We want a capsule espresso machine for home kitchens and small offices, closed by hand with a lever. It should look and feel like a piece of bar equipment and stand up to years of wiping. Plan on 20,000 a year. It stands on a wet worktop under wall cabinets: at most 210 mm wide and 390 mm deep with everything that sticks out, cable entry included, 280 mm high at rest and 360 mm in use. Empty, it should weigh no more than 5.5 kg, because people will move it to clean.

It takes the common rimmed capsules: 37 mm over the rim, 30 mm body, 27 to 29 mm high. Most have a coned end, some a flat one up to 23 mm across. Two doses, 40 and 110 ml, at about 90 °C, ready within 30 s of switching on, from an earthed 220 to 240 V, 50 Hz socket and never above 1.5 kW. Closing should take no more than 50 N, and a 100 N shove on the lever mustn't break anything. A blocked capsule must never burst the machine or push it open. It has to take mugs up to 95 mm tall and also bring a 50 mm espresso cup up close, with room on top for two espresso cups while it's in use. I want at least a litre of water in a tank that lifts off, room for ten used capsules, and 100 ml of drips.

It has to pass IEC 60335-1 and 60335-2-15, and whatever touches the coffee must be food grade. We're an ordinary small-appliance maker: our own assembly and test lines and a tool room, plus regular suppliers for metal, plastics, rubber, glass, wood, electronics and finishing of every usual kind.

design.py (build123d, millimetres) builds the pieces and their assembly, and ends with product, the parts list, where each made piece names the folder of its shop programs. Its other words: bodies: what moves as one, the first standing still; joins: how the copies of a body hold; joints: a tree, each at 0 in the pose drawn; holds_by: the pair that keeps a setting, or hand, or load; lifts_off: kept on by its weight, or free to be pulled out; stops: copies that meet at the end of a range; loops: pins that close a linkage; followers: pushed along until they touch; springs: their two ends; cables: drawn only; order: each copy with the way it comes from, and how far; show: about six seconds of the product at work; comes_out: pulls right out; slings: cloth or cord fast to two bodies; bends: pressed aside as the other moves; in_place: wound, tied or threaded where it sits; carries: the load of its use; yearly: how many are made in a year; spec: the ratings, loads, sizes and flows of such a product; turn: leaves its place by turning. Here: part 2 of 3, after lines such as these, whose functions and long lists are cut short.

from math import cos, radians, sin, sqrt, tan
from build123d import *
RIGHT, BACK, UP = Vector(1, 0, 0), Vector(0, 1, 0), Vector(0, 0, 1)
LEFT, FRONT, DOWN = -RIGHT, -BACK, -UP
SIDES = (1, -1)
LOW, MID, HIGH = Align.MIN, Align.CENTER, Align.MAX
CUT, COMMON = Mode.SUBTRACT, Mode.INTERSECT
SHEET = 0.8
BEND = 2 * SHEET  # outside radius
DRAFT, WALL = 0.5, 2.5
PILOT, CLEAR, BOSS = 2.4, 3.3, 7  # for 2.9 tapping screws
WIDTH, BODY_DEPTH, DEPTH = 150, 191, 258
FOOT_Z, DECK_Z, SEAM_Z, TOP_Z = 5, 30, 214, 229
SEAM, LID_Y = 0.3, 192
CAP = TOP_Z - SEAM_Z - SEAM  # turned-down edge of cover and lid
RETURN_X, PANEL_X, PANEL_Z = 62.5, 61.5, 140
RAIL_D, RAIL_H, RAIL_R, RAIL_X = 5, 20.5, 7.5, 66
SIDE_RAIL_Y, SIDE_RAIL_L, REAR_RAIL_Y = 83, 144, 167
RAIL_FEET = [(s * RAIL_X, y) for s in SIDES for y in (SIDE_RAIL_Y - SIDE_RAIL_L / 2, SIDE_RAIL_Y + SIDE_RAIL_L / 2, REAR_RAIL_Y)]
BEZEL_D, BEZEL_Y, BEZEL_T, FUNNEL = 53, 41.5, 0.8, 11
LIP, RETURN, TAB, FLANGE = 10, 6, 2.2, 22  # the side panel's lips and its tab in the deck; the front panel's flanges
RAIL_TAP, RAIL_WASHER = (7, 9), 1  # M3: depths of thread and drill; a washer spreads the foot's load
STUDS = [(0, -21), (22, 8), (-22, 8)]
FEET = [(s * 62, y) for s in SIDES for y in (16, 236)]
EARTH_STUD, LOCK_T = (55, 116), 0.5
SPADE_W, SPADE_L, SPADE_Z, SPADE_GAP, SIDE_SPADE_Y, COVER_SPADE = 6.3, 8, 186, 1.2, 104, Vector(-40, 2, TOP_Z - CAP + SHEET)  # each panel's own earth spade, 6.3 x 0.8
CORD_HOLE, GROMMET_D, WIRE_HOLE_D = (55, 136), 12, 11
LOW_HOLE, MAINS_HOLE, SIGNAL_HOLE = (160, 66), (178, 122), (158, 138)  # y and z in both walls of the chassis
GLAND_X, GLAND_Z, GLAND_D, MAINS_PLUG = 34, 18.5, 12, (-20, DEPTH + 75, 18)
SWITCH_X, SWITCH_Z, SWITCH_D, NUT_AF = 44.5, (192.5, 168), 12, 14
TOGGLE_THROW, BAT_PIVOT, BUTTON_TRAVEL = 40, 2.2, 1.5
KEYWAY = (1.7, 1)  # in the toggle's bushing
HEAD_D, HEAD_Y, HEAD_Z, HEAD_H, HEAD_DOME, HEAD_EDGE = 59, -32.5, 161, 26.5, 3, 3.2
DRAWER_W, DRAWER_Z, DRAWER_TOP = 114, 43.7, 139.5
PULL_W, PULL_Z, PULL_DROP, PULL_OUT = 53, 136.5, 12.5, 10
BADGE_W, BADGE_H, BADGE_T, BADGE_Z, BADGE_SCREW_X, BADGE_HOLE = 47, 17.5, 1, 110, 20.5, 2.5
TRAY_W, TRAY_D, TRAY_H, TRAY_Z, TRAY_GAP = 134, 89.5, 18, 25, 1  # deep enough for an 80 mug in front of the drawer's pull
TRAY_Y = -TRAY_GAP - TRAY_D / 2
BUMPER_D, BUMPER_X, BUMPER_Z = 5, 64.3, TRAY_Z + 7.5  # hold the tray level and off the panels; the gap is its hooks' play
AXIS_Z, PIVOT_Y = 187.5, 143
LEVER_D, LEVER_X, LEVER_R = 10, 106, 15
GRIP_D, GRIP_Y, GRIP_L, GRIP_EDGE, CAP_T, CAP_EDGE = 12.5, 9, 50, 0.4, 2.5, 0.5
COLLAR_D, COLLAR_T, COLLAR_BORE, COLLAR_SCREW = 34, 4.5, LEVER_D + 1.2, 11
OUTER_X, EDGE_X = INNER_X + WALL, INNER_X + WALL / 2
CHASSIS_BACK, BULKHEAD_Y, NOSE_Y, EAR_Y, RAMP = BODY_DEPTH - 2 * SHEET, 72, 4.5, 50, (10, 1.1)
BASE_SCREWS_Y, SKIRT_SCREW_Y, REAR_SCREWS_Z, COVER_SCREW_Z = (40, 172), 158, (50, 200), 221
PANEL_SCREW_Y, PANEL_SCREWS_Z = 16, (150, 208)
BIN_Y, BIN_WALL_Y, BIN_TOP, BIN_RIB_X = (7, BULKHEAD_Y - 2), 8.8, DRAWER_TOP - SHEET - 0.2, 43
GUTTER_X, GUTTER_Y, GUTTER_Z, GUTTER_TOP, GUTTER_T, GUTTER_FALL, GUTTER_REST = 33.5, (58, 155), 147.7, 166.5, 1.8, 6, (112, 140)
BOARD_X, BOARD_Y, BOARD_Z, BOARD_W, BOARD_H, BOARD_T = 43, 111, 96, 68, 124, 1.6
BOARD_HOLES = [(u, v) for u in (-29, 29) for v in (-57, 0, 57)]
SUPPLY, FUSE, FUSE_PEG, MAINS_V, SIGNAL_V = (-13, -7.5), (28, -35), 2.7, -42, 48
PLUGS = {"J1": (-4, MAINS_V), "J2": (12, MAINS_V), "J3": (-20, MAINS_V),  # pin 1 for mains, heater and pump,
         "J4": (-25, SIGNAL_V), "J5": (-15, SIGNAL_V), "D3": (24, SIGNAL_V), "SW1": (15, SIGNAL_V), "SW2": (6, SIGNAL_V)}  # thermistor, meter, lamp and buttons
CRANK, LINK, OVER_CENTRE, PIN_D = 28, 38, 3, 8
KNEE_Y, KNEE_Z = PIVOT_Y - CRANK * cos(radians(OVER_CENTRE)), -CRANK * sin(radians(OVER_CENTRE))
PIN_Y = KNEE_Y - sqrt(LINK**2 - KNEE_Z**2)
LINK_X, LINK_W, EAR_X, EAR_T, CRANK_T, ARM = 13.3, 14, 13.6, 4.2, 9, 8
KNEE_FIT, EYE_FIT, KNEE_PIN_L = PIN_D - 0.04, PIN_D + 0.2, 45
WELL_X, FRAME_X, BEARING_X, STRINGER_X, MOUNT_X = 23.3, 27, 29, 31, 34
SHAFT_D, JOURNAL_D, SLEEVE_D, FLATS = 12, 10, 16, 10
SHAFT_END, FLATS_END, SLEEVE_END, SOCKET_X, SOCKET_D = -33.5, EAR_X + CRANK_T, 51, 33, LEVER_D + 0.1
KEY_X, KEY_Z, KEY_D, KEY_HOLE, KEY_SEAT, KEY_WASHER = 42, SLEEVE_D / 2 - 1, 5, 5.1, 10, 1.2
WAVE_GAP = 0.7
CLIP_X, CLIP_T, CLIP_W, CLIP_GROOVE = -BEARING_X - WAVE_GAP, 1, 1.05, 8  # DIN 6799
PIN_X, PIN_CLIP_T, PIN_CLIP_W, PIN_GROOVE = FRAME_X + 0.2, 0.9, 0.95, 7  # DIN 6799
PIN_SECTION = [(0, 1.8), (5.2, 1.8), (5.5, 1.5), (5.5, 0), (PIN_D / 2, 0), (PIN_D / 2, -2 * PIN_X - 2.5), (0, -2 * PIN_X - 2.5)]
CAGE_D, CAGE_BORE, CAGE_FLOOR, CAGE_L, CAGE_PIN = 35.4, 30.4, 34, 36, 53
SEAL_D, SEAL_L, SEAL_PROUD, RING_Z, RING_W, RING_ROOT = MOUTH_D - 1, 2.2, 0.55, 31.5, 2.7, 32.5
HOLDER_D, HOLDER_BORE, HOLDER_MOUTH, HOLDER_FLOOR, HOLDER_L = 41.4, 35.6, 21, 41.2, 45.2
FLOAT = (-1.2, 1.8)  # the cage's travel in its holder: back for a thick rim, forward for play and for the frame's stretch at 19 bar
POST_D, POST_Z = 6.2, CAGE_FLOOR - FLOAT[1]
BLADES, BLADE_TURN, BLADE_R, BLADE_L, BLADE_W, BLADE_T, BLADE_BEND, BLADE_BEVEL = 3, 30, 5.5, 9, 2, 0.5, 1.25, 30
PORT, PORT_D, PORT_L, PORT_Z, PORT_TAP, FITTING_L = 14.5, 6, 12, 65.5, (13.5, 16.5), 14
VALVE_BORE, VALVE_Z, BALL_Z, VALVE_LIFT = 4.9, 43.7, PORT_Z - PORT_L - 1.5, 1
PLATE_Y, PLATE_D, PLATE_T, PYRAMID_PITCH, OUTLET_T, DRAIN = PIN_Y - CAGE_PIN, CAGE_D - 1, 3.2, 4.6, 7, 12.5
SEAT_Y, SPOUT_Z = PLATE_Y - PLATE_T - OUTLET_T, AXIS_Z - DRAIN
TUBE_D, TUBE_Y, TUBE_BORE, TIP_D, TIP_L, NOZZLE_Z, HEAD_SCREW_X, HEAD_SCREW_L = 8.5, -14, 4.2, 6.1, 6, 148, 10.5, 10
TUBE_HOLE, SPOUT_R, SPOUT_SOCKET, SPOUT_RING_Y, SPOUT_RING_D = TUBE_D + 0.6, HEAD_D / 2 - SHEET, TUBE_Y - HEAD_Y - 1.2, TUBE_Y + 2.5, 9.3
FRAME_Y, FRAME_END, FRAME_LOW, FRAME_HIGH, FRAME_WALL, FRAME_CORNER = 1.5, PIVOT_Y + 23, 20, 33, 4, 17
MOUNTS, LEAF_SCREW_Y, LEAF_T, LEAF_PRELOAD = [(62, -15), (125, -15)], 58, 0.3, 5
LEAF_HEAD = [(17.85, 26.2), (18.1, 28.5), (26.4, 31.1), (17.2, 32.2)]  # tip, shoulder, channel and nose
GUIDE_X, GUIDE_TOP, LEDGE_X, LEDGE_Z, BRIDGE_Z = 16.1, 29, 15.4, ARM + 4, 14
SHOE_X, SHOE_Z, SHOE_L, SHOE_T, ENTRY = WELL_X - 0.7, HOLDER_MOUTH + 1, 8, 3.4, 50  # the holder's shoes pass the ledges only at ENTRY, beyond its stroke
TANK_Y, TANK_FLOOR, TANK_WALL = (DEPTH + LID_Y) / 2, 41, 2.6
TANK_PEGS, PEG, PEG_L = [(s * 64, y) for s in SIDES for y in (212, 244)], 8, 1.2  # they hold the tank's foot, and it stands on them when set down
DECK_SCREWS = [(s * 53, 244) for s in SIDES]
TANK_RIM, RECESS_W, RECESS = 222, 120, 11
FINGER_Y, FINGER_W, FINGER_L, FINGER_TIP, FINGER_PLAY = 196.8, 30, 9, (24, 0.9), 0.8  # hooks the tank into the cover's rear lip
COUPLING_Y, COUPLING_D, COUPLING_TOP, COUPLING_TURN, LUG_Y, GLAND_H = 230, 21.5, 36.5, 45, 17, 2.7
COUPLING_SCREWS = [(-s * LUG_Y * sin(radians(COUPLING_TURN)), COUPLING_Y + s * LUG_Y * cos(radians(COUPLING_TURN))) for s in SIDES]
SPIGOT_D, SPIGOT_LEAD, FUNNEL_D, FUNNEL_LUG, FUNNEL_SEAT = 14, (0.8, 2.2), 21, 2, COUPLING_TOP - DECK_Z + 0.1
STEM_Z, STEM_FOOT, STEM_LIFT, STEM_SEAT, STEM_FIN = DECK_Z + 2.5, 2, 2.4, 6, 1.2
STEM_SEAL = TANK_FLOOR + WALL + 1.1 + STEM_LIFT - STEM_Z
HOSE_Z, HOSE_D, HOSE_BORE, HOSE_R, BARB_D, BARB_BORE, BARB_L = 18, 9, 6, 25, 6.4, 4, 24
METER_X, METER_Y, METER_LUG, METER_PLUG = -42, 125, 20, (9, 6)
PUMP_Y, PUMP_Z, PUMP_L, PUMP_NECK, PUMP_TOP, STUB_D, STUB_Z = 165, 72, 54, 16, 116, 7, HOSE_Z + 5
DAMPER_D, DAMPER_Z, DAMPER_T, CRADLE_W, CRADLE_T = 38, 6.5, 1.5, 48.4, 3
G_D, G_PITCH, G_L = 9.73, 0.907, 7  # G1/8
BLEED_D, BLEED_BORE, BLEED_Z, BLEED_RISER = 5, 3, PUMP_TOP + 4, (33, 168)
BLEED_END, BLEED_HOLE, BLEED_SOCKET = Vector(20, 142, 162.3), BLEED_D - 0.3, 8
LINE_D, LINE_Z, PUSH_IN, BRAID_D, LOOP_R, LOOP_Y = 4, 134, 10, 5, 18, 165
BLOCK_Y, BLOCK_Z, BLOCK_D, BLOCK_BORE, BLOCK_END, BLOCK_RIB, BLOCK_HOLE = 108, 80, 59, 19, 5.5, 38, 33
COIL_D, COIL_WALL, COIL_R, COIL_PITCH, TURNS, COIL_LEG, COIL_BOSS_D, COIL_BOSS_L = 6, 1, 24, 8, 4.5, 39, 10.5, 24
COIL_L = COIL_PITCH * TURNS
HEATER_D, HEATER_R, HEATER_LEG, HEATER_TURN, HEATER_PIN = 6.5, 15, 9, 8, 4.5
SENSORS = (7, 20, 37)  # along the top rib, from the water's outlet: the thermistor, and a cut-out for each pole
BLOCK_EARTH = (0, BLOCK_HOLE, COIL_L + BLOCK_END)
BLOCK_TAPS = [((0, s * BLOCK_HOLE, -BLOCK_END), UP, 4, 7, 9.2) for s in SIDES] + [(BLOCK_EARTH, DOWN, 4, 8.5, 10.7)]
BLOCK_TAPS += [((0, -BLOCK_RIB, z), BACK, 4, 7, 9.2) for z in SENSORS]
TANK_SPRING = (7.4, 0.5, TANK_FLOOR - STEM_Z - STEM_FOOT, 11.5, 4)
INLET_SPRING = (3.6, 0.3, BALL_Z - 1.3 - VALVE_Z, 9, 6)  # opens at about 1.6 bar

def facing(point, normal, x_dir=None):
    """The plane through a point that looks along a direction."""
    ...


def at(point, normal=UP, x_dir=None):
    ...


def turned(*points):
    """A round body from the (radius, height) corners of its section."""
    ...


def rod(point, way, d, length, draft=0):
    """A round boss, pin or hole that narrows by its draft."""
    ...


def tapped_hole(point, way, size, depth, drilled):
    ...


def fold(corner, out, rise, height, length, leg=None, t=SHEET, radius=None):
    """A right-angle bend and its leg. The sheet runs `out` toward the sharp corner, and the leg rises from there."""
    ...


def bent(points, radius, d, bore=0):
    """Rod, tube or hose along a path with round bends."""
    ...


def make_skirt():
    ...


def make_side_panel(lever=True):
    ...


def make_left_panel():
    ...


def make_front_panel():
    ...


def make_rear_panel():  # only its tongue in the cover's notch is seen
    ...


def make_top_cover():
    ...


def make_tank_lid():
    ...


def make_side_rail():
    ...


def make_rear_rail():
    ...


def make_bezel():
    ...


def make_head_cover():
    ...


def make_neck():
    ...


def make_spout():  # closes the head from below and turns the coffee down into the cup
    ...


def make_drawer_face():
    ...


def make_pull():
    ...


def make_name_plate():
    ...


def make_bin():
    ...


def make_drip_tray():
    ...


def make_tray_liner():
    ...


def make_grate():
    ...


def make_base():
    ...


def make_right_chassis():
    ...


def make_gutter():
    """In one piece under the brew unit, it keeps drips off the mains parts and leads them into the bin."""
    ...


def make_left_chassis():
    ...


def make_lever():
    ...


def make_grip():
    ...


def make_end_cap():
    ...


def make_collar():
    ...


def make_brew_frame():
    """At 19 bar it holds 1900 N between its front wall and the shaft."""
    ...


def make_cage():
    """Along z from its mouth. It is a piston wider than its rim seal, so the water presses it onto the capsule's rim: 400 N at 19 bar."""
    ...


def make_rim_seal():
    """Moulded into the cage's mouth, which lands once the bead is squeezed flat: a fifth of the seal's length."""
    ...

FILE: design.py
def make_holder():
    """The cage's cylinder, about the cage's origin; +y is down."""
    with BuildPart() as holder:
        add(rod((0, 0, HOLDER_L), DOWN, HOLDER_D, HOLDER_L - HOLDER_MOUTH, 0.7))
        for s in SIDES:  # shoes straddle the frame's ledges and keep the nose level; their draft gives the play
            with BuildSketch(facing((0, (LEDGE_Z + ARM) / 2, SHOE_Z + SHOE_L / 2), RIGHT * s)), GridLocations(LEDGE_Z - ARM + SHOE_T, 0, 2, 1):
                Rectangle(SHOE_T, SHOE_L)
            extrude(amount=SHOE_X, taper=DRAFT)
        add(rod((0, 0, HOLDER_FLOOR), DOWN, HOLDER_BORE, HOLDER_FLOOR, -DRAFT), mode=CUT)
        chamfer(holder.faces().sort_by(Axis.Z)[0].inner_wires()[0].edges(), 0.8)
        with BuildSketch(facing((0, -FRAME_HIGH, HOLDER_L), DOWN)):  # keeps a finger in the slot from the knee and the wiring
            RectangleRounded(2 * WELL_X - 3, FRAME_HIGH - ARM - 1, 2, align=(MID, HIGH))
        extrude(amount=2, taper=1)
        stop = CAGE_L - FLOAT[0]
        add(rod((0, 0, HOLDER_FLOOR), DOWN, POST_D + 3, HOLDER_FLOOR - stop, 1))  # the post's shoulder and the blade ring stop the cage
        add(rod((0, 0, stop), DOWN, POST_D, stop - POST_Z, DRAFT))
        add(rod((0, 0, POST_Z), UP, PILOT + 0.1, 10, DRAFT), mode=CUT)
        with BuildSketch(Plane.XY.offset(HOLDER_L)), GridLocations(2 * EAR_X + EAR_T, 0, 2, 1):
            Rectangle(EAR_T, 2 * ARM - 1)
        extrude(amount=CAGE_PIN + ARM - HOLDER_L, taper=DRAFT)
        add(rod((-CAGE_D, 0, CAGE_PIN), RIGHT, EYE_FIT, 2 * CAGE_D), mode=CUT)
        add(rod((0, PORT, HOLDER_L), UP, 2 * PORT_D, PORT_Z - HOLDER_L, DRAFT))  # inlet valve
        add(rod((0, PORT, PORT_Z), DOWN, VALVE_BORE, PORT_Z - VALVE_Z, DRAFT), mode=CUT)
        add(tapped_hole((0, PORT, PORT_Z), DOWN, PORT_D, *PORT_TAP), mode=CUT)
        add(rod((0, PORT, HOLDER_FLOOR), UP, 2, VALVE_Z - HOLDER_FLOOR), mode=CUT)
        with BuildSketch(Plane.XY.offset(HOLDER_FLOOR)), Locations((0, PORT - 2)):  # leads the water under the cage's spring
            SlotCenterToCenter(4, 3, rotation=90)
        extrude(amount=1, mode=CUT)
    return holder.part


def make_blade_ring(bevel=BLADE_BEVEL):
    with BuildPart() as ring:
        with BuildSketch():
            Circle(POST_D / 2 + 1.1)
            with PolarLocations(0, BLADES, start_angle=BLADE_TURN):
                Rectangle(BLADE_R - BLADE_BEND, BLADE_W, align=(LOW, MID))
            Circle(1.55, mode=CUT)
        extrude(amount=BLADE_T)
        with BuildPart(mode=Mode.PRIVATE) as blade:
            add(fold((BLADE_R, 0, 0), RIGHT, UP, BLADE_L, BLADE_W, t=BLADE_T, radius=BLADE_BEND))
            split(bisect_by=Plane((BLADE_R - BLADE_T, BLADE_W / 2, BLADE_L), z_dir=(-sqrt(2) / tan(radians(bevel)), 1, -1)))  # 45 degree point
        with PolarLocations(0, BLADES, start_angle=BLADE_TURN):
            add(blade.part)
    return ring.part


def make_pyramid_plate():
    """Its sealing land is z = 0; the foil tears on the pyramids and drains between them."""
    with BuildPart() as plate:
        add(rod((0, 0, 0), DOWN, PLATE_D, PLATE_T, 1))
        add(rod((0, 0, 0), DOWN, 28.5, 1), mode=CUT)
        add(turned((15.6, -PLATE_T), (15.6, -2), (20, -2), (20, -PLATE_T)), mode=CUT)  # step that locates the weld
        with BuildSketch(Plane.XY.offset(-1)), Locations([p for p in GridLocations(PYRAMID_PITCH, PYRAMID_PITCH, 5, 5) if p.position.length < 11]):
            Rectangle(2.8, 2.8)
        extrude(amount=1, taper=40)
        with GridLocations(PYRAMID_PITCH, PYRAMID_PITCH, 4, 4):
            Hole(0.6)
    return plate.part


def make_outlet():
    """Behind the pyramid plate, about the same origin; +y is down."""
    with BuildPart() as outlet:
        floor = -PLATE_T - OUTLET_T + WALL
        add(rod((0, 0, -2), DOWN, CAGE_D, PLATE_T + OUTLET_T, 1))
        split(bisect_by=Plane.XY.offset(-PLATE_T - OUTLET_T).rotated((DRAFT, 0, 0)))  # lies on the frame's drafted wall
        add(rod((0, DRAIN, floor), DOWN, TUBE_D, PLATE_Y + floor - TUBE_Y - TIP_L, DRAFT))
        tip = turned((0, 0), (TIP_D / 2 - 0.4, 0), (TIP_D / 2 - 0.06, 0.8), (TIP_D / 2, TIP_L), (0, TIP_L))  # runs in the spout's O-ring
        add(Pos(0, DRAIN, TUBE_Y - PLATE_Y) * tip)
        add(rod((0, 0, -2), DOWN, 31.3, -2 - floor, 1), mode=CUT)
        with BuildSketch(Plane.XY.offset(floor)):  # carry the plate
            Circle(3)
            with GridLocations(2 * PYRAMID_PITCH, 0, 3, 1):
                Rectangle(1.8, 18)
        extrude(amount=OUTLET_T - WALL, taper=1)
        add(rod((0, DRAIN, floor), DOWN, TUBE_BORE, PLATE_Y - TUBE_Y, DRAFT), mode=CUT)
        add(rod((0, 0, -PLATE_T - 0.5), DOWN, PILOT, OUTLET_T), mode=CUT)
    return outlet.part


def make_retainer():
    """Once the cage has left, its channel takes the falling rim with play and keeps it upright; its tip strips the spent capsule."""
    with BuildPart() as leaf:
        root = BEARING_X + LEAF_T / 2
        with BuildSketch():
            with BuildLine():
                FilletPolyline(*LEAF_HEAD, (root, LEAF_SCREW_Y - 4.5), (root, LEAF_SCREW_Y + 5), radius=4.5 * LEAF_T)
            trace(line_width=LEAF_T)
        extrude(amount=ARM - 0.4, both=True)
        add(rod((MOUNT_X, LEAF_SCREW_Y, 0), LEFT, 3.1, 5), mode=CUT)
    return leaf.part


def make_shaft():
    with BuildPart() as shaft:
        r, big, small = SHAFT_D / 2, SLEEVE_D / 2, JOURNAL_D / 2
        add(turned((0, SHAFT_END), (small - 0.5, SHAFT_END), (small, SHAFT_END + 0.5), (small, -FLATS_END), (r, -FLATS_END),
                   (r, BEARING_X), (big, BEARING_X), (big, SLEEVE_END), (0, SLEEVE_END)))
        add(Pos(Z=CLIP_X - CLIP_W) * washer(CLIP_GROOVE, SHAFT_D, CLIP_W), mode=CUT)
        with Locations((0, 0, SLEEVE_END)):
            Hole(SOCKET_D / 2, SLEEVE_END - SOCKET_X)
        with Locations((0, FLATS / 2, 0), Location((0, -FLATS / 2, 0), (0, 0, 180))):  # drive the cranks
            Box(SHAFT_D, r, 2 * FLATS_END, align=(MID, LOW, MID), mode=CUT)
        with Locations((0, KEY_Z, KEY_X)):  # seat for the key screw
            Box(SLEEVE_D, r, KEY_SEAT, align=(MID, LOW, MID), mode=CUT)
        add(rod((0, -big, KEY_X), BACK, KEY_HOLE, SLEEVE_D), mode=CUT)
    return shaft.part


def make_crank():
    with BuildPart() as crank:
        with BuildSketch() as outline:
            Circle(10)
            SlotCenterPoint((-CRANK / 2, 0), (0, 0), 2 * ARM)
            fillet(outline.vertices().filter_by_position(Axis.X, -8, -4), 3)
            with BuildSketch(mode=CUT):
                Circle(SHAFT_D / 2 + 0.04)
                Rectangle(2 * SHAFT_D, FLATS + 0.08, mode=COMMON)
            with Locations((KNEE_Y - PIVOT_Y, KNEE_Z)):
                Circle(KNEE_FIT / 2, mode=CUT)
        extrude(amount=CRANK_T)
    return crank.part


def make_link():
    with BuildPart() as link:
        with BuildSketch():
            SlotCenterPoint((LINK / 2, 0), (0, 0), LINK_W)
        extrude(amount=LINK_X, taper=DRAFT)
        with BuildSketch(facing((LINK / 2, 0, LINK_X), DOWN)):
            RectangleRounded(LINK - LINK_W, LINK_W - 5.6, 1.5)
        extrude(amount=LINK_X - 1.4, taper=DRAFT, mode=CUT)
        mirror(about=Plane.XY)
        with Locations((0, 0), (LINK, 0)):
            Hole(EYE_FIT / 2)
    return link.part

def make_cage_pin():
    with BuildPart() as pin:
        add(turned(*PIN_SECTION))
        add(Pos(Z=-2 * PIN_X - PIN_CLIP_W) * washer(PIN_GROOVE, PIN_D, PIN_CLIP_W), mode=CUT)
    return pin.part


# Tank and water

def tank_plan(inset):
    with BuildSketch(mode=Mode.PRIVATE) as plan:
        depth = DEPTH - LID_Y
        Rectangle(WIDTH - 2 * inset, depth - 2 * inset)
        with Locations((0, RECESS + inset - depth / 2)):  # clears the rear screws
            Rectangle(RECESS_W + 2 * inset, depth, align=(MID, HIGH), mode=CUT)
        fillet(plan.vertices(), 2)
    return plan.sketch

def make_tank():
    """z = 0 is the deck. Outlet and valve end above its foot, so it stands when set down."""
    with BuildPart() as tank:
        shoulder, rim, floor, lip = TOP_Z - CAP - DECK_Z, TANK_RIM - DECK_Z, TANK_FLOOR - DECK_Z, SHEET + 0.3
        lean = shoulder * tan(radians(DRAFT))
        extrude(tank_plan(0).mirror(Plane.XY).moved(Pos(Z=shoulder)), shoulder, dir=DOWN, taper=DRAFT)
        extrude(tank_plan(lip).moved(Pos(Z=shoulder)), rim - shoulder, dir=UP, taper=DRAFT)
        for y, z, size in ((FINGER_Y, shoulder, (FINGER_W, TANK_WALL)), (FINGER_Y - 0.4, shoulder - FINGER_L, FINGER_TIP)):  # the finger's root and tip
            with BuildSketch(facing((0, y - TANK_Y, z), DOWN)):
                Rectangle(*size)
        loft(ruled=True)
        with Locations((0, FINGER_Y - TANK_WALL / 2 - TANK_Y, shoulder)):
            Box(FINGER_W, RECESS, TANK_WALL, align=(MID, LOW, LOW))
        extrude(tank_plan(TANK_WALL).mirror(Plane.XY).moved(Pos(Z=rim)), rim - floor - WALL, dir=DOWN, taper=DRAFT, mode=CUT)
        extrude(tank_plan(lean + 2.2), floor, dir=UP, taper=DRAFT, mode=CUT)
        for height, taper in ((floor, -1), (-PEG_L, 30)):  # pegs, and their tips, which lead into the deck
            with BuildSketch(), Locations([(x, y - TANK_Y) for x, y in TANK_PEGS]):
                RectangleRounded(PEG - 0.6, PEG - 0.6, 1)
            extrude(amount=height, taper=taper)
        for x, y in TANK_PEGS:
            add(rod((x, y - TANK_Y, -PEG_L), UP, 4.2, floor + PEG_L, 1), mode=CUT)
        r, (step, lead), outlet = SPIGOT_D / 2, SPIGOT_LEAD, (0, COUPLING_Y - TANK_Y, 0)
        add(Pos(outlet) * turned((0, 0), (r - step, 0), (r, lead), (r + 0.1, floor), (0, floor)))
        add(rod(outlet, UP, 10.6, floor, DRAFT), mode=CUT)
        add(rod(outlet, UP, STEM_SEAT, floor + WALL), mode=CUT)
    return tank.part


def make_valve_stem():
    with BuildPart() as stem:
        add(turned((0, 0), (4.9, 0), (4.9, STEM_FOOT), (2, STEM_FOOT), (2, STEM_SEAL - 1.25), (1.55, STEM_SEAL - 1.25),
                   (1.55, STEM_SEAL + 1.25), (2.5, STEM_SEAL + 1.25), (1.5, STEM_SEAL + 3), (0, STEM_SEAL + 3)))
        with BuildSketch(), PolarLocations(0, 2, angular_range=180):  # four fins centre the O-ring on its seat, and the spring
            Rectangle(STEM_SEAT - 0.4, STEM_FIN)
        extrude(amount=STEM_SEAL - 1.75)
        Box(7.6, 12, 3 * STEM_SEAL, mode=COMMON)  # water passes the foot's flats
    return stem.part


def make_coupling():
    """z = 0 is the axis of the hose barb. It hangs under the deck, and its cup stands up into the tank's foot."""
    with BuildPart() as cup:
        top, deck, floor = COUPLING_TOP - HOSE_Z, DECK_Z - SHEET - HOSE_Z, -3
        add(rod((0, 0, 0), UP, COUPLING_D, top, 1))
        add(rod((0, 0, 0), DOWN, COUPLING_D, WALL - floor, 1))
        with BuildSketch():
            SlotCenterToCenter(2 * LUG_Y, 8, rotation=90)
        extrude(amount=WALL)
        for s in SIDES:
            add(rod((0, s * LUG_Y, 0), UP, BOSS, deck, 1))
            add(rod((0, s * LUG_Y, deck), DOWN, PILOT, deck - 1.8, DRAFT), mode=CUT)
        add(barb((0, 0, 0), LEFT, BARB_L))
        add(rod((0, 0, top), DOWN, SPIGOT_D + 0.7, top - floor, DRAFT), mode=CUT)
        add(rod((0, 0, top), DOWN, SPIGOT_D + 3.3, GLAND_H), mode=CUT)  # O-ring
        add(rod((0, 0, floor), UP, 4, STEM_Z - HOSE_Z - floor, 1))  # lifts the tank's valve
        add(rod((-BARB_L, 0, 0), RIGHT, BARB_BORE, BARB_L - 5, DRAFT), mode=CUT)
    return cup.part


def make_funnel():
    """z = 0 is the deck. It leads the tank's outlet in from 4 mm aside, and keeps the O-ring in the coupling."""
    with BuildPart() as funnel:
        cup, bore, mouth, seat = COUPLING_D / 2, SPIGOT_D / 2 + 0.35, FUNNEL_D / 2, FUNNEL_SEAT
        top = seat + 0.6 + mouth - bore
        with BuildSketch():
            SlotCenterToCenter(2 * LUG_Y, 8, rotation=90)
            Circle(cup + 1, mode=CUT)
            with GridLocations(0, 2 * LUG_Y, 1, 2):
                Circle(CLEAR / 2, mode=CUT)
        extrude(amount=FUNNEL_LUG)
        add(turned((cup, 0), (cup + 2, 0), (cup + 1.8, top), (mouth, top), (bore, seat + 0.6), (bore, seat), (cup - 0.12, seat)))
    return funnel.part


def barb(point, way, length):
    return turned((0, 0), (BARB_D / 2, 0), (BARB_D / 2, length - 5), (BARB_D / 2 + 0.3, length - 5), (HOSE_BORE / 2, length), (0, length)).moved(at(point, way))


def make_damper():
    """The pump hangs on two of these thin webs, 3 N/mm each, and so swings at 19 Hz, well under the mains' 50."""
    with BuildPart() as damper:
        r, hub, groove = DAMPER_D / 2, PUMP_NECK / 2 + 2, CRADLE_T - 0.8
        with BuildSketch(Plane.XZ), Locations((0, DAMPER_Z)):
            for inner, outer, height in ((hub, r, DAMPER_T), (r - 2, r + 2, 7)):
                with Locations((inner, 0)):
                    Rectangle(outer - inner, height, align=(LOW, MID))
            with Locations((r + 0.1, 0)):  # for the cradle
                Rectangle(2, groove, align=(LOW, MID), mode=CUT)
        revolve(axis=Axis.Z)
        add(washer(PUMP_NECK - 0.2, 2 * hub, DAMPER_Z + 2.5))
    return damper.part


def helix(radius, d, bore=0):
    with BuildPart() as tube:
        with BuildSketch(Plane.XZ), Locations((radius, 0)):
            Circle(d / 2)
            if bore:
                Circle(bore / 2, mode=CUT)
        sweep(path=Helix(COIL_PITCH, COIL_L, radius), is_frenet=True)
    return tube.part


def make_water_coil(bore=COIL_D - 2 * COIL_WALL):
    with BuildPart() as coil:
        add(helix(COIL_R, COIL_D, bore))
        extrude(coil.faces().filter_by(GeomType.PLANE), COIL_LEG, dir=FRONT)
    return coil.part


def heater_sheath():
    """It lies inside the water coil, and its ends leave along the axis."""
    with BuildPart() as sheath:
        add(Rot(Z=180) * helix(HEATER_R, HEATER_D))
        for s, z in zip(SIDES, (COIL_L, 0)):
            add(bent([(s * HEATER_R, 0, z), (s * HEATER_R, HEATER_TURN, z), (s * HEATER_R, HEATER_TURN, z + s * HEATER_LEG)], HEATER_TURN - 0.5, HEATER_D))
    return sheath.part


def block_body():
    with BuildPart() as body:
        with BuildSketch(Plane.XY.offset(-BLOCK_END)) as section:
            Circle(BLOCK_D / 2)
            Polygon((-5, 0), (-4, -BLOCK_RIB), (4, -BLOCK_RIB), (5, 0), (4, BLOCK_RIB), (-4, BLOCK_RIB), align=None)  # ribs for the screws and sensors
            fillet([corner for corner in section.vertices() if BLOCK_D / 4 < abs(corner.Y) < BLOCK_D / 2], 1.5)
        extrude(amount=COIL_L + 2 * BLOCK_END)
        for x, z in ((COIL_R, 0), (-COIL_R, COIL_L)):
            add(rod((x, 0, z), FRONT, COIL_BOSS_D, COIL_BOSS_L, 1.5))  # bosses round the coil's ends
        add(rod((0, 0, COIL_L + BLOCK_END), DOWN, BLOCK_BORE, COIL_L + 2 * BLOCK_END, 1), mode=CUT)
    return body.part


def make_thermoblock():
    with BuildPart() as block:
        add(block_body())
        for tap in BLOCK_TAPS:
            add(tapped_hole(*tap), mode=CUT)
        add(make_water_coil(bore=0), mode=CUT)
        add(heater_sheath(), mode=CUT)
    return block.part


def coil_spring(outer, wire, fitted, *_):
    return washer(outer - 2 * wire, outer, fitted)


def make_tank_spring():
    return coil_spring(*TANK_SPRING)


def make_inlet_spring():
    return coil_spring(*INLET_SPRING)


def make_board():
    with BuildPart() as board:
        with BuildSketch():
            Rectangle(BOARD_W, BOARD_H)
            with Locations(BOARD_HOLES):
                Circle(1.6, mode=CUT)
            with Locations(FUSE):
                Circle(FUSE_PEG / 2, mode=CUT)
        extrude(amount=BOARD_T)
    return board.part



def pan_screw(d, length, head, height, tapping=True):
    with BuildPart() as screw:
        tip = (0.1 * d, 0.8 * d) if tapping else (0.38 * d, 0.12 * d)
        add(turned((0, -length), (tip[0], -length), (d / 2, tip[1] - length), (d / 2, 0), (head / 2, 0), (head / 2, height), (0, height)))
        fillet(screw.edges().sort_by(Axis.Z)[-1], height / 2)
        add(cross_recess(d, height), mode=CUT)
    return screw.part


def cross_recess(d, top):
    with BuildPart() as recess:
        with BuildSketch(Plane.XY.offset(top)):
            Rectangle(d, d / 4)
            Rectangle(d / 4, d)
        extrude(amount=-d / 2)
    return recess.part


def make_collar_screw():
    with BuildPart() as screw:
        add(turned((0, -13), (0.3, -13), (1.45, -10.7), (1.45, -1.35), (2.8, 0), (0, 0)))
        add(cross_recess(2.5, 0), mode=CUT)
    return screw.part


def hexagon(af, height, bore=0):
    with BuildPart() as nut:
        with BuildSketch():
            RegularPolygon(af / 2, 6, major_radius=False)
        extrude(amount=height)
        add(turned((0, 0), (af / 2 + 1.7 * height, 0), (af / 2, height), (0, height)), mode=COMMON)
        if bore:
            Hole(bore / 2)
    return nut.part


def washer(bore, outside, thickness):
    return turned((bore / 2, 0), (outside / 2, 0), (outside / 2, thickness), (bore / 2, thickness))


def e_clip(groove, outside, thickness):
    with BuildPart() as clip:
        add(washer(groove, outside, thickness))
        Box(outside, 0.82 * groove, 3 * thickness, align=(LOW, MID, MID), mode=CUT)
    return clip.part


def dowel(d, length):
    return turned((0, 0), (0.4 * d, 0), (d / 2, d / 10), (d / 2, length - d / 10), (0.4 * d, length), (0, length))


def o_ring(bore, cord):
    return Torus((bore + cord) / 2, cord / 2)


def terminals(pitch, z, width=4.8):
    """Two flat tabs that point down from z."""
    with BuildPart() as tabs:
        with Locations((0, 0, z)), GridLocations(0, pitch, 1, 2):
            Box(width, 0.8, 7, align=(MID, MID, HIGH))
    return tabs.part


def make_toggle():
    with BuildPart() as switch:
        add(turned((0, -SHEET), (SWITCH_D / 2, -SHEET), (SWITCH_D / 2, 5), (SWITCH_D / 2 - 1, 6), (4, 6), (2.5, 2), (2.5, -0.3), (0, -0.3)))
        with Locations((0, 0, -SHEET)):
            Box(13, 20, 16, align=(MID, MID, HIGH))
        with Locations((0, SWITCH_D / 2 - KEYWAY[1], -SHEET)):
            Box(KEYWAY[0], 2, 8, align=(MID, LOW, LOW), mode=CUT)
        add(terminals(12, -SHEET - 16))
    return switch.part


def make_toggle_bat():
    with BuildPart() as bat:
        Sphere(2.4)
        add(turned((0, 0), (1.6, 0), (2.8, 16), (0, 16)))
        with Locations((0, 0, 16)):
            Sphere(2.8)
    return bat.part


def bezelled():
    """The hexagon-bezel body of a 12 mm panel button or lamp."""
    with BuildPart() as body:
        add(hexagon(NUT_AF, 2))
        add(turned((0, -16), (SWITCH_D / 2, -16), (SWITCH_D / 2, 2), (NUT_AF / 2 - 0.3, 2), (5.2, 4.5), (0, 4.5)))
        add(terminals(5, -16, 2.8))
    return body.part


def make_button():
    with BuildPart() as button:
        add(bezelled())
        add(rod((0, 0, -3), UP, 8.1, 10), mode=CUT)
    return button.part


def make_button_cap():
    with BuildPart() as cap:
        add(rod((0, 0, BUTTON_TRAVEL - 3), UP, 8, 10 - BUTTON_TRAVEL))
        fillet(cap.edges().sort_by(Axis.Z)[-1], 0.6)
    return cap.part


def make_lamp():
    with BuildPart() as lamp:
        add(bezelled())
        with Locations((0, 0, 3)):
            Sphere(3.5)
    return lamp.part


def make_pump():
    with BuildPart() as pump:
        neck, end, stub, top = PUMP_NECK / 2, PUMP_L / 2 + 10, STUB_Z - PUMP_Z, PUMP_TOP - PUMP_Z
        Box(48, 42, PUMP_L)
        fillet(pump.edges().filter_by(Axis.Z), 5)
        add(turned((0, stub), (STUB_D / 2, stub), (STUB_D / 2, -end), (neck, -end), (neck, end), (6.5, end), (6.5, top), (0, top)))
        add(terminals(16, 0, 6.3).moved(at((24, 0, 12), LEFT, UP)))
        Hole(1)
        add(rod((0, 0, top), DOWN, G_D, G_L + 1), mode=CUT)
    return pump.part


def make_pump_elbow():
    with BuildPart() as elbow:
        socket = STUB_Z - HOSE_Z
        add(rod((0, 0, -4.5), UP, STUB_D + 4, socket + 10))
        add(barb((0, 0, 0), RIGHT, BARB_L))
        add(rod((0, 0, socket), UP, STUB_D - 0.1, 10), mode=CUT)
        add(rod((0, 0, -BARB_BORE / 2 - 0.5), UP, BARB_BORE + 0.5, 10), mode=CUT)
        add(rod((0, 0, 0), RIGHT, BARB_BORE, BARB_L), mode=CUT)
    return elbow.part


def make_priming_valve():
    with BuildPart() as valve:
        top, port = LINE_Z - PUMP_TOP, BLEED_Z - PUMP_TOP
        add(hexagon(14, 2 * port))
        add(turned((1, -G_L), (G_D / 2, -G_L), (G_D / 2, 0), (4.5, 0), (4.5, top), (1, top)))
        add(rod((0, 0, port), BACK, BLEED_BORE + 0.4, 17))
        add(rod((0, 17, port), FRONT, 1.8, 12), mode=CUT)
        Hole(1)
        add(rod((0, 0, top), DOWN, LINE_D, PUSH_IN), mode=CUT)
    return valve.part


def make_brew_hose():
    """From the thermoblock back, and in a U to the holder. The U rolls back by half of the holder's stroke."""
    with BuildPart() as hose:
        start, end = Vector(-COIL_L, BLOCK_Y - COIL_R, LINE_Z), Vector(0, PLATE_Y + PORT_Z + FITTING_L, AXIS_Z - PORT)
        add(bent([start, start + UP * (LOOP_R + 2), (-COIL_L - 6, LOOP_Y, GUTTER_TOP), (0, LOOP_Y, end.Z), end], LOOP_R, BRAID_D, 2))
        for point, way in ((start, DOWN), (end, FRONT)):  # its crimped steel stems
            add(at(point, way) * washer(2, LINE_D, PUSH_IN))
    return hose.part


def make_flow_meter():
    with BuildPart() as meter:
        deck = DECK_Z - SHEET - HOSE_Z
        add(rod((0, 0, deck), DOWN, 30, 16))
        for way in (FRONT, BACK):
            add(barb((0, 0, 0), way, 28))
        with BuildSketch(Plane.XY.offset(deck)), Locations((METER_LUG, 0)):
            SlotCenterPoint((-4, 0), (0, 0), BOSS)
            Circle(PILOT / 2, mode=CUT)
        extrude(amount=-8)
        with Locations((0, 0, deck)):
            Box(*METER_PLUG, 6, align=(MID, MID, LOW))
        add(rod((0, -28, 0), BACK, 3, 56), mode=CUT)
    return meter.part


def make_heater():
    with BuildPart() as heater:
        add(heater_sheath())
        for end in heater.faces().filter_by(GeomType.PLANE):
            add(rod(end.center(), end.normal_at(), 2.5, HEATER_PIN))
    return heater.part


def make_union():
    with BuildPart() as union:
        length = LINE_Z - BLOCK_Z - COIL_LEG
        add(turned((COIL_D / 2, -PUSH_IN), (5.5, -PUSH_IN), (5.5, 3), (4.5, 3), (4.5, length), (1, length), (1, 0), (COIL_D / 2, 0)))
        add(rod((0, 0, length), DOWN, LINE_D, PUSH_IN), mode=CUT)
    return union.part


def make_cage_fitting():
    with BuildPart() as fitting:
        add(hexagon(9, 5))
        add(turned((0, -PORT_L), (PORT_D / 2, -PORT_L), (PORT_D / 2, 0), (4.4, 0), (4.4, FITTING_L), (0, FITTING_L)))
        Hole(1.25)
        add(rod((0, 0, FITTING_L), DOWN, LINE_D, PUSH_IN), mode=CUT)
    return fitting.part


def make_stud_sensor(d, height):
    """A cut-out or thermistor on an M4 stud."""
    with BuildPart() as sensor:
        add(hexagon(7, 3))
        add(turned((0, -5.5), (2, -5.5), (2, 3), (d / 2, 3), (d / 2, height), (0, height)))
        add(terminals(d / 2, 0, 2.8).moved(at((0, 0, height), DOWN)))
    return sensor.part


def make_gland():
    with BuildPart() as gland:
        add(hexagon(15, 3.5))
        add(turned((0, -8), (6, -8), (6, 5.5), (8.35, 5.5), (8.35, 16), (6, 22), (0, 22)))
        Hole(3.3)
    return gland.part


def make_plug():
    with BuildPart() as plug:
        add(turned((0, 0), (5, 0), (7, 18), (18, 28), (18, 46), (0, 46)))
        for s in SIDES:
            add(rod((s * 9.5, 0, 46), UP, 4.8, 19))
    return plug.part


if __name__ == "__main__":
    screw, long_screw, short_screw = (pan_screw(2.9, length, 5.5, 2.4) for length in (9.5, 13, 6.5))
    rail_screw, badge_screw = pan_screw(3, 6, 5.6, 2.4, False), pan_screw(2.2, 6.5, 4.2, 1.8)
    block_screw, earth_screw = (pan_screw(4, length, 8, 3.1, False) for length in (20, 8))
    side_rail, crank, retainer, damper, union = make_side_rail(), make_crank(), make_retainer(), make_damper(), make_union()
    button, button_cap, panel_nut, collar_screw = make_button(), make_button_cap(), hexagon(NUT_AF, 2.5, SWITCH_D), make_collar_screw()
    foot, bumper = (turned((0, 0), (d / 2, 0), (0.42 * d, -height), (0, -height)) for d, height in ((20, FOOT_Z), (BUMPER_D, TRAY_GAP)))
    push_nut, cut_out = washer(2.9, 7, 0.3), make_stud_sensor(16, 13)
    grommet = turned((4, -2.8), (6, -2.8), (7, -1.6), (7, -SHEET), (6, -SHEET), (6, 0), (8, 0), (8, 2), (4, 2))
    chamber, pivot = at((0, PLATE_Y, AXIS_Z), BACK), Vector(0, PIVOT_Y, AXIS_Z)
    knee, pin = Vector(0, KNEE_Y, AXIS_Z + KNEE_Z), Vector(0, PIN_Y, AXIS_Z)
    block = at((-COIL_L, BLOCK_Y, BLOCK_Z), RIGHT, FRONT)
    board = at((BOARD_X, BOARD_Y, BOARD_Z), RIGHT, BACK)
    toggle = at((-SWITCH_X, 0, SWITCH_Z[0]), FRONT)
    buttons, lamp = [at((SWITCH_X, 0, z), FRONT) for z in SWITCH_Z], at((-SWITCH_X, 0, SWITCH_Z[1]), FRONT)
    inlet = Vector(0, BLOCK_Y + COIL_R, LINE_Z)
    outlet = Vector(-COIL_L, BLOCK_Y - COIL_R, LINE_Z)
    coupling, meter = Location((0, COUPLING_Y, HOSE_Z), (0, 0, COUPLING_TURN)), Vector(METER_X, METER_Y, HOSE_Z)
    tank_hose = bent([(coupling * Pos(X=x)).position for x in (11 - BARB_L, METER_X / cos(radians(COUPLING_TURN)))] + [meter + BACK * 17], HOSE_R, HOSE_D, HOSE_BORE)
    elbow, turn = Vector(0, PUMP_Y, HOSE_Z), meter + FRONT * (30 + HOSE_R)
    back = turn + RIGHT * (2 * HOSE_R + 6)
    suction = (back - elbow).normalized()
    pump_hose = bent([meter + FRONT * 17, turn, back, elbow + suction * (BARB_L - 11)], HOSE_R, HOSE_D, HOSE_BORE)
    valve, riser = Vector(0, PUMP_Y, BLEED_Z), Vector(*BLEED_RISER, BLEED_Z)
    bleed = (riser - valve).normalized()
    bleed_hose = bent([valve + bleed * 8, riser, (BLEED_END.X, riser.Y, BLEED_END.Z), BLEED_END], 12, BLEED_D, BLEED_BORE)
    pump_line = bent([(0, PUMP_Y, LINE_Z - PUSH_IN), (0, PUMP_Y, LINE_Z + 17), inlet + UP * 17, inlet + DOWN * PUSH_IN], 16, LINE_D, 2)
    assembly = Compound(children=[
        Pos(Z=FOOT_Z) * make_base(),  # Base-1
        *[Pos(x, y, FOOT_Z) * foot for x, y in FEET],  # Foot
        Pos(Z=DECK_Z) * make_skirt(),  # Skirt-1
        Pos() * make_right_chassis(),  # Right chassis-1
        Pos() * make_left_chassis(),  # Left chassis-1
        *[at((s * EDGE_X, y, DECK_Z - SHEET - WALL), DOWN) * long_screw for s in SIDES for y in BASE_SCREWS_Y],  # Base screw
        *[at((s * EDGE_X, SKIRT_SCREW_Y, DECK_Z - SHEET), DOWN) * screw for s in SIDES],  # Skirt screw
        *[Pos(x, y, DECK_Z) * screw for x, y in DECK_SCREWS],  # Deck screw
        Pos() * make_gutter(),  # Drip gutter-1
        Pos(WIDTH / 2, 0, DECK_Z) * make_side_panel(),  # Right panel-1

        Pos(-WIDTH / 2, 0, DECK_Z) * make_left_panel(),  # Left panel-1
        Pos(0, 0, PANEL_Z) * make_front_panel(),  # Front panel-1
        Pos(0, BODY_DEPTH - SHEET, DECK_Z) * make_rear_panel(),  # Rear panel-1
        Pos(Z=TOP_Z) * make_top_cover(),  # Top cover-1
        Pos(COVER_SPADE) * Box(SPADE_W, 2 * SPADE_L, SHEET, align=(MID, LOW, LOW)),  # Earth spade-1

        *[at((s * PANEL_X, PANEL_SCREW_Y, z), RIGHT * s) * screw for s in SIDES for z in PANEL_SCREWS_Z],  # Front screw
        *[at((s * EDGE_X, BODY_DEPTH, z), BACK) * screw for s in SIDES for z in REAR_SCREWS_Z],  # Rear screw
        *[Pos(s * EDGE_X, EAR_Y, SEAM_Z) * screw for s in SIDES],  # Ear screw
        *[at((s * EDGE_X, BODY_DEPTH, COVER_SCREW_Z), BACK) * screw for s in SIDES],  # Cover screw
        *[at((s * RAIL_X, SIDE_RAIL_Y, TOP_Z), UP, BACK) * side_rail for s in SIDES],  # Side rail
        Pos(0, REAR_RAIL_Y, TOP_Z) * make_rear_rail(),  # Rear rail-1
        *[at((x, y, TOP_Z - SHEET), DOWN) * washer(3.2, 10, RAIL_WASHER) for x, y in RAIL_FEET],  # Rail washer
        *[at((x, y, TOP_Z - SHEET - RAIL_WASHER), DOWN) * rail_screw for x, y in RAIL_FEET],  # Rail screw
        Pos(0, BEZEL_Y, TOP_Z) * make_bezel(),  # Bezel-1
        *[at((x, BEZEL_Y + y, TOP_Z - SHEET), DOWN) * push_nut for x, y in STUDS],  # Push nut
        Pos(0, HEAD_Y, HEAD_Z) * make_head_cover(),  # Head cover-1
        Pos(Z=SPOUT_Z) * make_neck(),  # Neck-1
        Pos(0, HEAD_Y, SPOUT_Z) * make_spout(),  # Spout-1
        at((0, SPOUT_RING_Y + 1, SPOUT_Z), BACK) * o_ring(6, 2),  # Spout O-ring-1
        *[at((s * HEAD_SCREW_X, SHEET, SPOUT_Z), BACK) * long_screw for s in SIDES],  # Head screw
        toggle * make_toggle(),  # Power switch-1
        toggle * Location((0, 0, BAT_PIVOT), (-TOGGLE_THROW / 2, 0, 0)) * make_toggle_bat(),  # Switch bat-1
        *[place * button for place in buttons],  # Dose button
        *[place * button_cap for place in buttons],  # Button cap
        lamp * make_lamp(),  # Ready lamp-1
        toggle * panel_nut,  # Panel nut-1
        *[place * at((0, 0, -SHEET), DOWN) * panel_nut for place in (lamp, *buttons)],  # Panel nut
        Pos(Z=BIN_TOP) * make_bin(),  # Capsule bin-1
        Pos(Z=DRAWER_Z) * make_drawer_face(),  # Drawer face-1
        Pos(Z=PULL_Z) * make_pull(),  # Drawer pull-1
        at((0, 0, BADGE_Z), FRONT) * make_name_plate(),  # Name plate-1
        *[at((s * BADGE_SCREW_X, -BADGE_T, BADGE_Z), FRONT) * badge_screw for s in SIDES],  # Name plate screw
        Pos(Z=TRAY_Z) * make_drip_tray(),  # Drip tray-1
        *[at((s * BUMPER_X, -TRAY_GAP, BUMPER_Z), FRONT) * bumper for s in SIDES],  # Tray bumper
        Pos(0, TRAY_Y, TRAY_Z + TRAY_H - SHEET) * make_tray_liner(),  # Tray liner-1
        Pos(0, TRAY_Y, TRAY_Z + TRAY_H) * make_grate(),  # Grate-1
        Pos(pivot) * make_lever(),  # Lever-1
        at((LEVER_X, GRIP_Y, AXIS_Z), BACK) * make_grip(),  # Grip-1
        at((LEVER_X, GRIP_Y, AXIS_Z), FRONT) * make_end_cap(),  # End cap-1
        at(pivot + RIGHT * WIDTH / 2, RIGHT) * make_collar(),  # Collar-1
        *[at(pivot + (WIDTH / 2 + COLLAR_T, s * COLLAR_SCREW, 0), RIGHT) * collar_screw for s in SIDES],  # Collar screw
        Pos(pivot + (KEY_X, 0, KEY_Z)) * washer(KEY_HOLE, 9.2, KEY_WASHER),  # Key washer-1
        Pos(pivot + (KEY_X, 0, KEY_Z + KEY_WASHER)) * pan_screw(KEY_D, 16, 9.5, 3.7, False),  # Key screw-1
        Pos(Z=AXIS_Z) * make_brew_frame(),  # Brew frame-1
        *[at((s * (MOUNT_X + WALL), y, AXIS_Z + z), RIGHT * s) * screw for s in SIDES for y, z in MOUNTS],  # Frame screw
        at(pivot, RIGHT) * make_shaft(),  # Shaft-1
        at(pivot + LEFT * (BEARING_X - 0.1), LEFT) * washer(10.5, 16, WAVE_GAP + 0.2),  # Wave washer-1
        at(pivot + RIGHT * CLIP_X, LEFT, FRONT) * e_clip(CLIP_GROOVE, 16, CLIP_T),  # Shaft clip-1
        *[at(pivot + RIGHT * x, RIGHT) * crank for x in (EAR_X, -EAR_X - CRANK_T)],  # Crank
        at(knee + LEFT * KNEE_PIN_L / 2, RIGHT) * dowel(PIN_D, KNEE_PIN_L),  # Knee pin-1
        at(pin, RIGHT, knee - pin) * make_link(),  # Link-1
        at(pin + RIGHT * PIN_X, RIGHT) * make_cage_pin(),  # Cage pin-1
        at(pin + LEFT * PIN_X, LEFT, FRONT) * e_clip(PIN_GROOVE, 14, PIN_CLIP_T),  # Pin clip-1
        chamber * make_cage(),  # Capsule cage-1
        chamber * make_rim_seal(),  # Rim seal-1
        chamber * Pos(Z=RING_Z) * o_ring(32, 2),  # Cage O-ring-1
        chamber * Pos(Z=CAGE_L) * washer(27.4, 34.4, HOLDER_FLOOR - CAGE_L),  # Cage spring-1
        chamber * make_holder(),  # Cage holder-1
        chamber * at((0, 0, POST_Z), DOWN) * make_blade_ring(),  # Blade ring-1
        chamber * at((0, 0, POST_Z - BLADE_T), DOWN) * screw,  # Blade screw-1
        chamber * Pos(0, PORT, VALVE_Z) * make_inlet_spring(),  # Inlet spring-1
        chamber * Pos(0, PORT, BALL_Z) * Sphere(2),  # Inlet ball-1
        chamber * Pos(0, PORT, PORT_Z) * make_cage_fitting(),  # Cage fitting-1
        chamber * make_pyramid_plate(),  # Pyramid plate-1
        chamber * make_outlet(),  # Outlet-1
        at((0, SEAT_Y - FRAME_WALL, AXIS_Z), FRONT) * screw,  # Outlet screw-1
        *[at((0, 0, AXIS_Z), UP * s, RIGHT * s) * retainer for s in SIDES],  # Capsule retainer
        *[at((s * (BEARING_X + LEAF_T), LEAF_SCREW_Y, AXIS_Z), RIGHT * s) * short_screw for s in SIDES],  # Retainer screw
        Pos(0, TANK_Y, DECK_Z) * make_tank(),  # Water tank-1
        Pos(0, TANK_Y, TOP_Z) * make_tank_lid(),  # Tank lid-1
        Pos(0, COUPLING_Y, STEM_Z) * make_valve_stem(),  # Valve stem-1
        Pos(0, COUPLING_Y, STEM_Z + STEM_SEAL) * o_ring(3, 2.5),  # Valve O-ring-1
        Pos(0, COUPLING_Y, STEM_Z + STEM_FOOT) * make_tank_spring(),  # Tank spring-1
        coupling * make_coupling(),  # Coupling-1
        Pos(0, COUPLING_Y, COUPLING_TOP - GLAND_H / 2) * o_ring(13.6, 2),  # Coupling O-ring-1
        coupling * Pos(Z=DECK_Z - HOSE_Z) * make_funnel(),  # Coupling funnel-1
        *[Pos(x, y, DECK_Z + FUNNEL_LUG) * screw for x, y in COUPLING_SCREWS],  # Coupling screw
        Pos(meter) * make_flow_meter(),  # Flow meter-1
        Pos(METER_X + METER_LUG, METER_Y, DECK_Z) * screw,  # Meter screw-1
        Pos() * tank_hose,  # Tank hose-1
        Pos() * pump_hose,  # Pump hose-1
        Pos(0, PUMP_Y, PUMP_Z) * make_pump(),  # Pump-1
        *[at((0, PUMP_Y, PUMP_Z + s * PUMP_L / 2), UP * s) * damper for s in SIDES],  # Pump damper
        at(elbow, UP, suction) * make_pump_elbow(),  # Pump elbow-1
        at((0, PUMP_Y, PUMP_TOP), UP, bleed.cross(UP)) * make_priming_valve(),  # Priming valve-1
        Pos() * bleed_hose,  # Bleed hose-1
        Pos() * pump_line,  # Pump line-1
        Pos() * make_brew_hose(),  # Brew hose-1
        block * make_thermoblock(),  # Thermoblock-1
        block * make_water_coil(),  # Water coil-1
        block * make_heater(),  # Heater-1
        *[Pos(end.X, end.Y, BLOCK_Z + COIL_LEG) * union for end in (inlet, outlet)],  # Union
        *[at((-OUTER_X, BLOCK_Y, BLOCK_Z + s * BLOCK_HOLE), LEFT) * washer(4.3, 9, LOCK_T) for s in SIDES],  # Block washer
        *[at((-OUTER_X - LOCK_T, BLOCK_Y, BLOCK_Z + s * BLOCK_HOLE), LEFT) * block_screw for s in SIDES],  # Block screw
        block * Pos(BLOCK_EARTH) * washer(4.3, 8, LOCK_T),  # Lock washer-1
        block * Pos(BLOCK_EARTH) * Pos(Z=LOCK_T) * washer(4.3, 9, SHEET),  # Earth tag-1
        block * Pos(BLOCK_EARTH) * Pos(Z=LOCK_T + SHEET) * earth_screw,  # Earth screw-1
        block * at((0, -BLOCK_RIB, SENSORS[0]), FRONT, UP) * make_stud_sensor(6, 8),  # Thermistor-1
        *[block * at((0, -BLOCK_RIB, z), FRONT, UP) * cut_out for z in SENSORS[1:]],  # Thermal cut-out
        board * make_board(),  # Control board-1
        board * Pos(*SUPPLY, BOARD_T) * Box(20, 34, 15, align=(MID, MID, LOW)),  # Supply module-1
        *[board * Pos(u, v, BOARD_T) * screw for u, v in BOARD_HOLES],  # Board screw
        at((*EARTH_STUD, DECK_Z - SHEET), DOWN) * earth_screw,  # Earth stud-1
        Pos(*EARTH_STUD, DECK_Z) * washer(4.3, 9, SHEET),  # Earth tag-2
        Pos(*EARTH_STUD, DECK_Z + SHEET) * washer(4.3, 8, LOCK_T),  # Lock washer-2
        Pos(*EARTH_STUD, DECK_Z + SHEET + LOCK_T) * hexagon(7, 3.2, 4),  # Earth nut-1
        at((GLAND_X, DEPTH, GLAND_Z), BACK) * make_gland(),  # Cord gland-1
        at((GLAND_X, DEPTH - SHEET, GLAND_Z), FRONT) * hexagon(15, 4, 12),  # Gland nut-1
        Pos(*CORD_HOLE, DECK_Z) * grommet,  # Grommet-1
        at(MAINS_PLUG, LEFT) * make_plug(),  # Mains plug-1
    ])


def made(material, finish, *names, **words):
    return {name: {"folder": name.lower().replace(" ", "_"), "material": material, "finish": finish, **words} for name in names}


def bought(what, *names, **words):
    return {name: {"bought": what, **words} for name in names}


def thread(d, pitch, start, end, male=True):
    return [{"male": male, "d": d, "pitch": pitch, "from": [0, 0, start], "to": [0, 0, end]}]


def copies(name, count):
    return [f"{name}-{k + 1}" for k in range(count)]


def put(way, travel, *names):
    return {"put": list(names), "from": way, "travel": travel}


def group(name, first, *steps):
    return {"group": name, "steps": [{"put": [first]}, *steps]}


def cable(d, colour, *points, sheath="plastic"):
    """It runs straight between its first two points and between its last two."""
    points = [Vector(p) for p in points]
    ways = [points[1] - points[0]] * 2 + [b - a for a, b in zip(points[1:-3], points[3:-1])] + [points[-1] - points[-2]] * 2
    return {"d": d, "finish": f"{colour} {sheath}", "through": [["frame", point, way.normalized()] for point, way in zip(points, ways)]}


def lead(point, way, length=7):
    """A wire's end on a terminal, and the way it leaves."""
    return [Vector(point), Vector(point) + way * length]


def on_board(plug, pin):
    (u, v), (pitch, height) = PLUGS[plug], (7.92, 17) if PLUGS[plug][1] < 0 else (2.5, 12)
    return lead((BOARD_X + BOARD_T + 0.5, BOARD_Y + u + pin * pitch, BOARD_Z + v), RIGHT, height)


def in_port(z):
    return [0, PLATE_Y + z, AXIS_Z - PORT]


def through_wall(s, hole):
    """Inward through the right (s = 1) or left wall."""
    return lead((s * (OUTER_X + 3), *hole), LEFT * s, WALL + 6)


def across(hole):
    return [*through_wall(1, hole), *through_wall(-1, hole)[::-1]]


def on_panel(x, z):
    """Along the gap between chassis and side panel, and into the switch bay."""
    s = x / abs(x)
    return [(s * 66, 60, z), (s * 56, 36, z), *lead((x, 23, z), BACK)[::-1]]


def on_sensor(k, shift, height):
    return lead((SENSORS[k] - COIL_L, BLOCK_Y + shift, BLOCK_Z + BLOCK_RIB + height), UP, 5)[::-1]


CORD_END, EARTH = lead((*CORD_HOLE, DECK_Z + 3), UP, 6), lead((EARTH_STUD[0], EARTH_STUD[1] + 4.3, DECK_Z + SHEET), BACK + UP, 5)
BAY_EXIT = (66, 148, 52)  # for the mains leads
LEFT_RUN = [BAY_EXIT, (66, 178, 80), (66, 178, 112), *across(MAINS_HOLE), (-66, 170, 140)]
INNER_RUN = [BAY_EXIT, *through_wall(1, LOW_HOLE)]
BLOCK_RUN = [*INNER_RUN, (31, 153, 66), (26, 134, 68)]

SIGNAL_EXIT, SPADE_X = (64, 150, 146), WIDTH / 2 - LIP - SPADE_GAP - SPADE_W / 2

EARTH_WAYS = [  # to the thermoblock, front panel, rear panel, cover and side panels
    [*BLOCK_RUN, *lead((BLOCK_END + LOCK_T + SHEET, BLOCK_Y + 4.3, BLOCK_Z - BLOCK_HOLE), BACK + RIGHT)[::-1]],
    [*LEFT_RUN, (-66, 60, SPADE_Z), *lead((SHEET / 2 - PANEL_X, FLANGE + SPADE_L, SPADE_Z), BACK)[::-1]],
    [*LEFT_RUN, (-63, 162, 176), *lead((-RECESS_W / 2 - BEND + SHEET / 2, CHASSIS_BACK - SHEET - SPADE_L, SPADE_Z), FRONT)[::-1]],
    [*LEFT_RUN, (-62, 76, 200), (-60, 62, 218), (-54, EAR_Y, 222), *lead(COVER_SPADE + (0, 2 * SPADE_L, SHEET / 2), BACK)[::-1]],
    *[[*way, (s * 62, 80, 200), *lead((s * SPADE_X, SIDE_SPADE_Y - SPADE_L, SEAM_Z - SHEET / 2), FRONT)[::-1]]
      for s, way in zip(SIDES, ([BAY_EXIT, (70, 156, 100), (70, 140, 168), (64, 100, 174)], LEFT_RUN))]]
STEEL, SPRING_STEEL, NYLON = "stainless steel 304", "stainless spring steel 301", "PA6-GF30"
POLISHED, BLACK, HOT_WIRE = "polished stainless steel", "black plastic", "silicone rubber"
PIVOT, KNEE, PIN = [0, PIVOT_Y, AXIS_Z], [0, KNEE_Y, AXIS_Z + KNEE_Z], [0, PIN_Y, AXIS_Z]
SILICONE = {"material": "silicone", "finish": "#c8553a plastic"}

product = {
    "name": "Capsule espresso machine",
    "yearly": 20000,
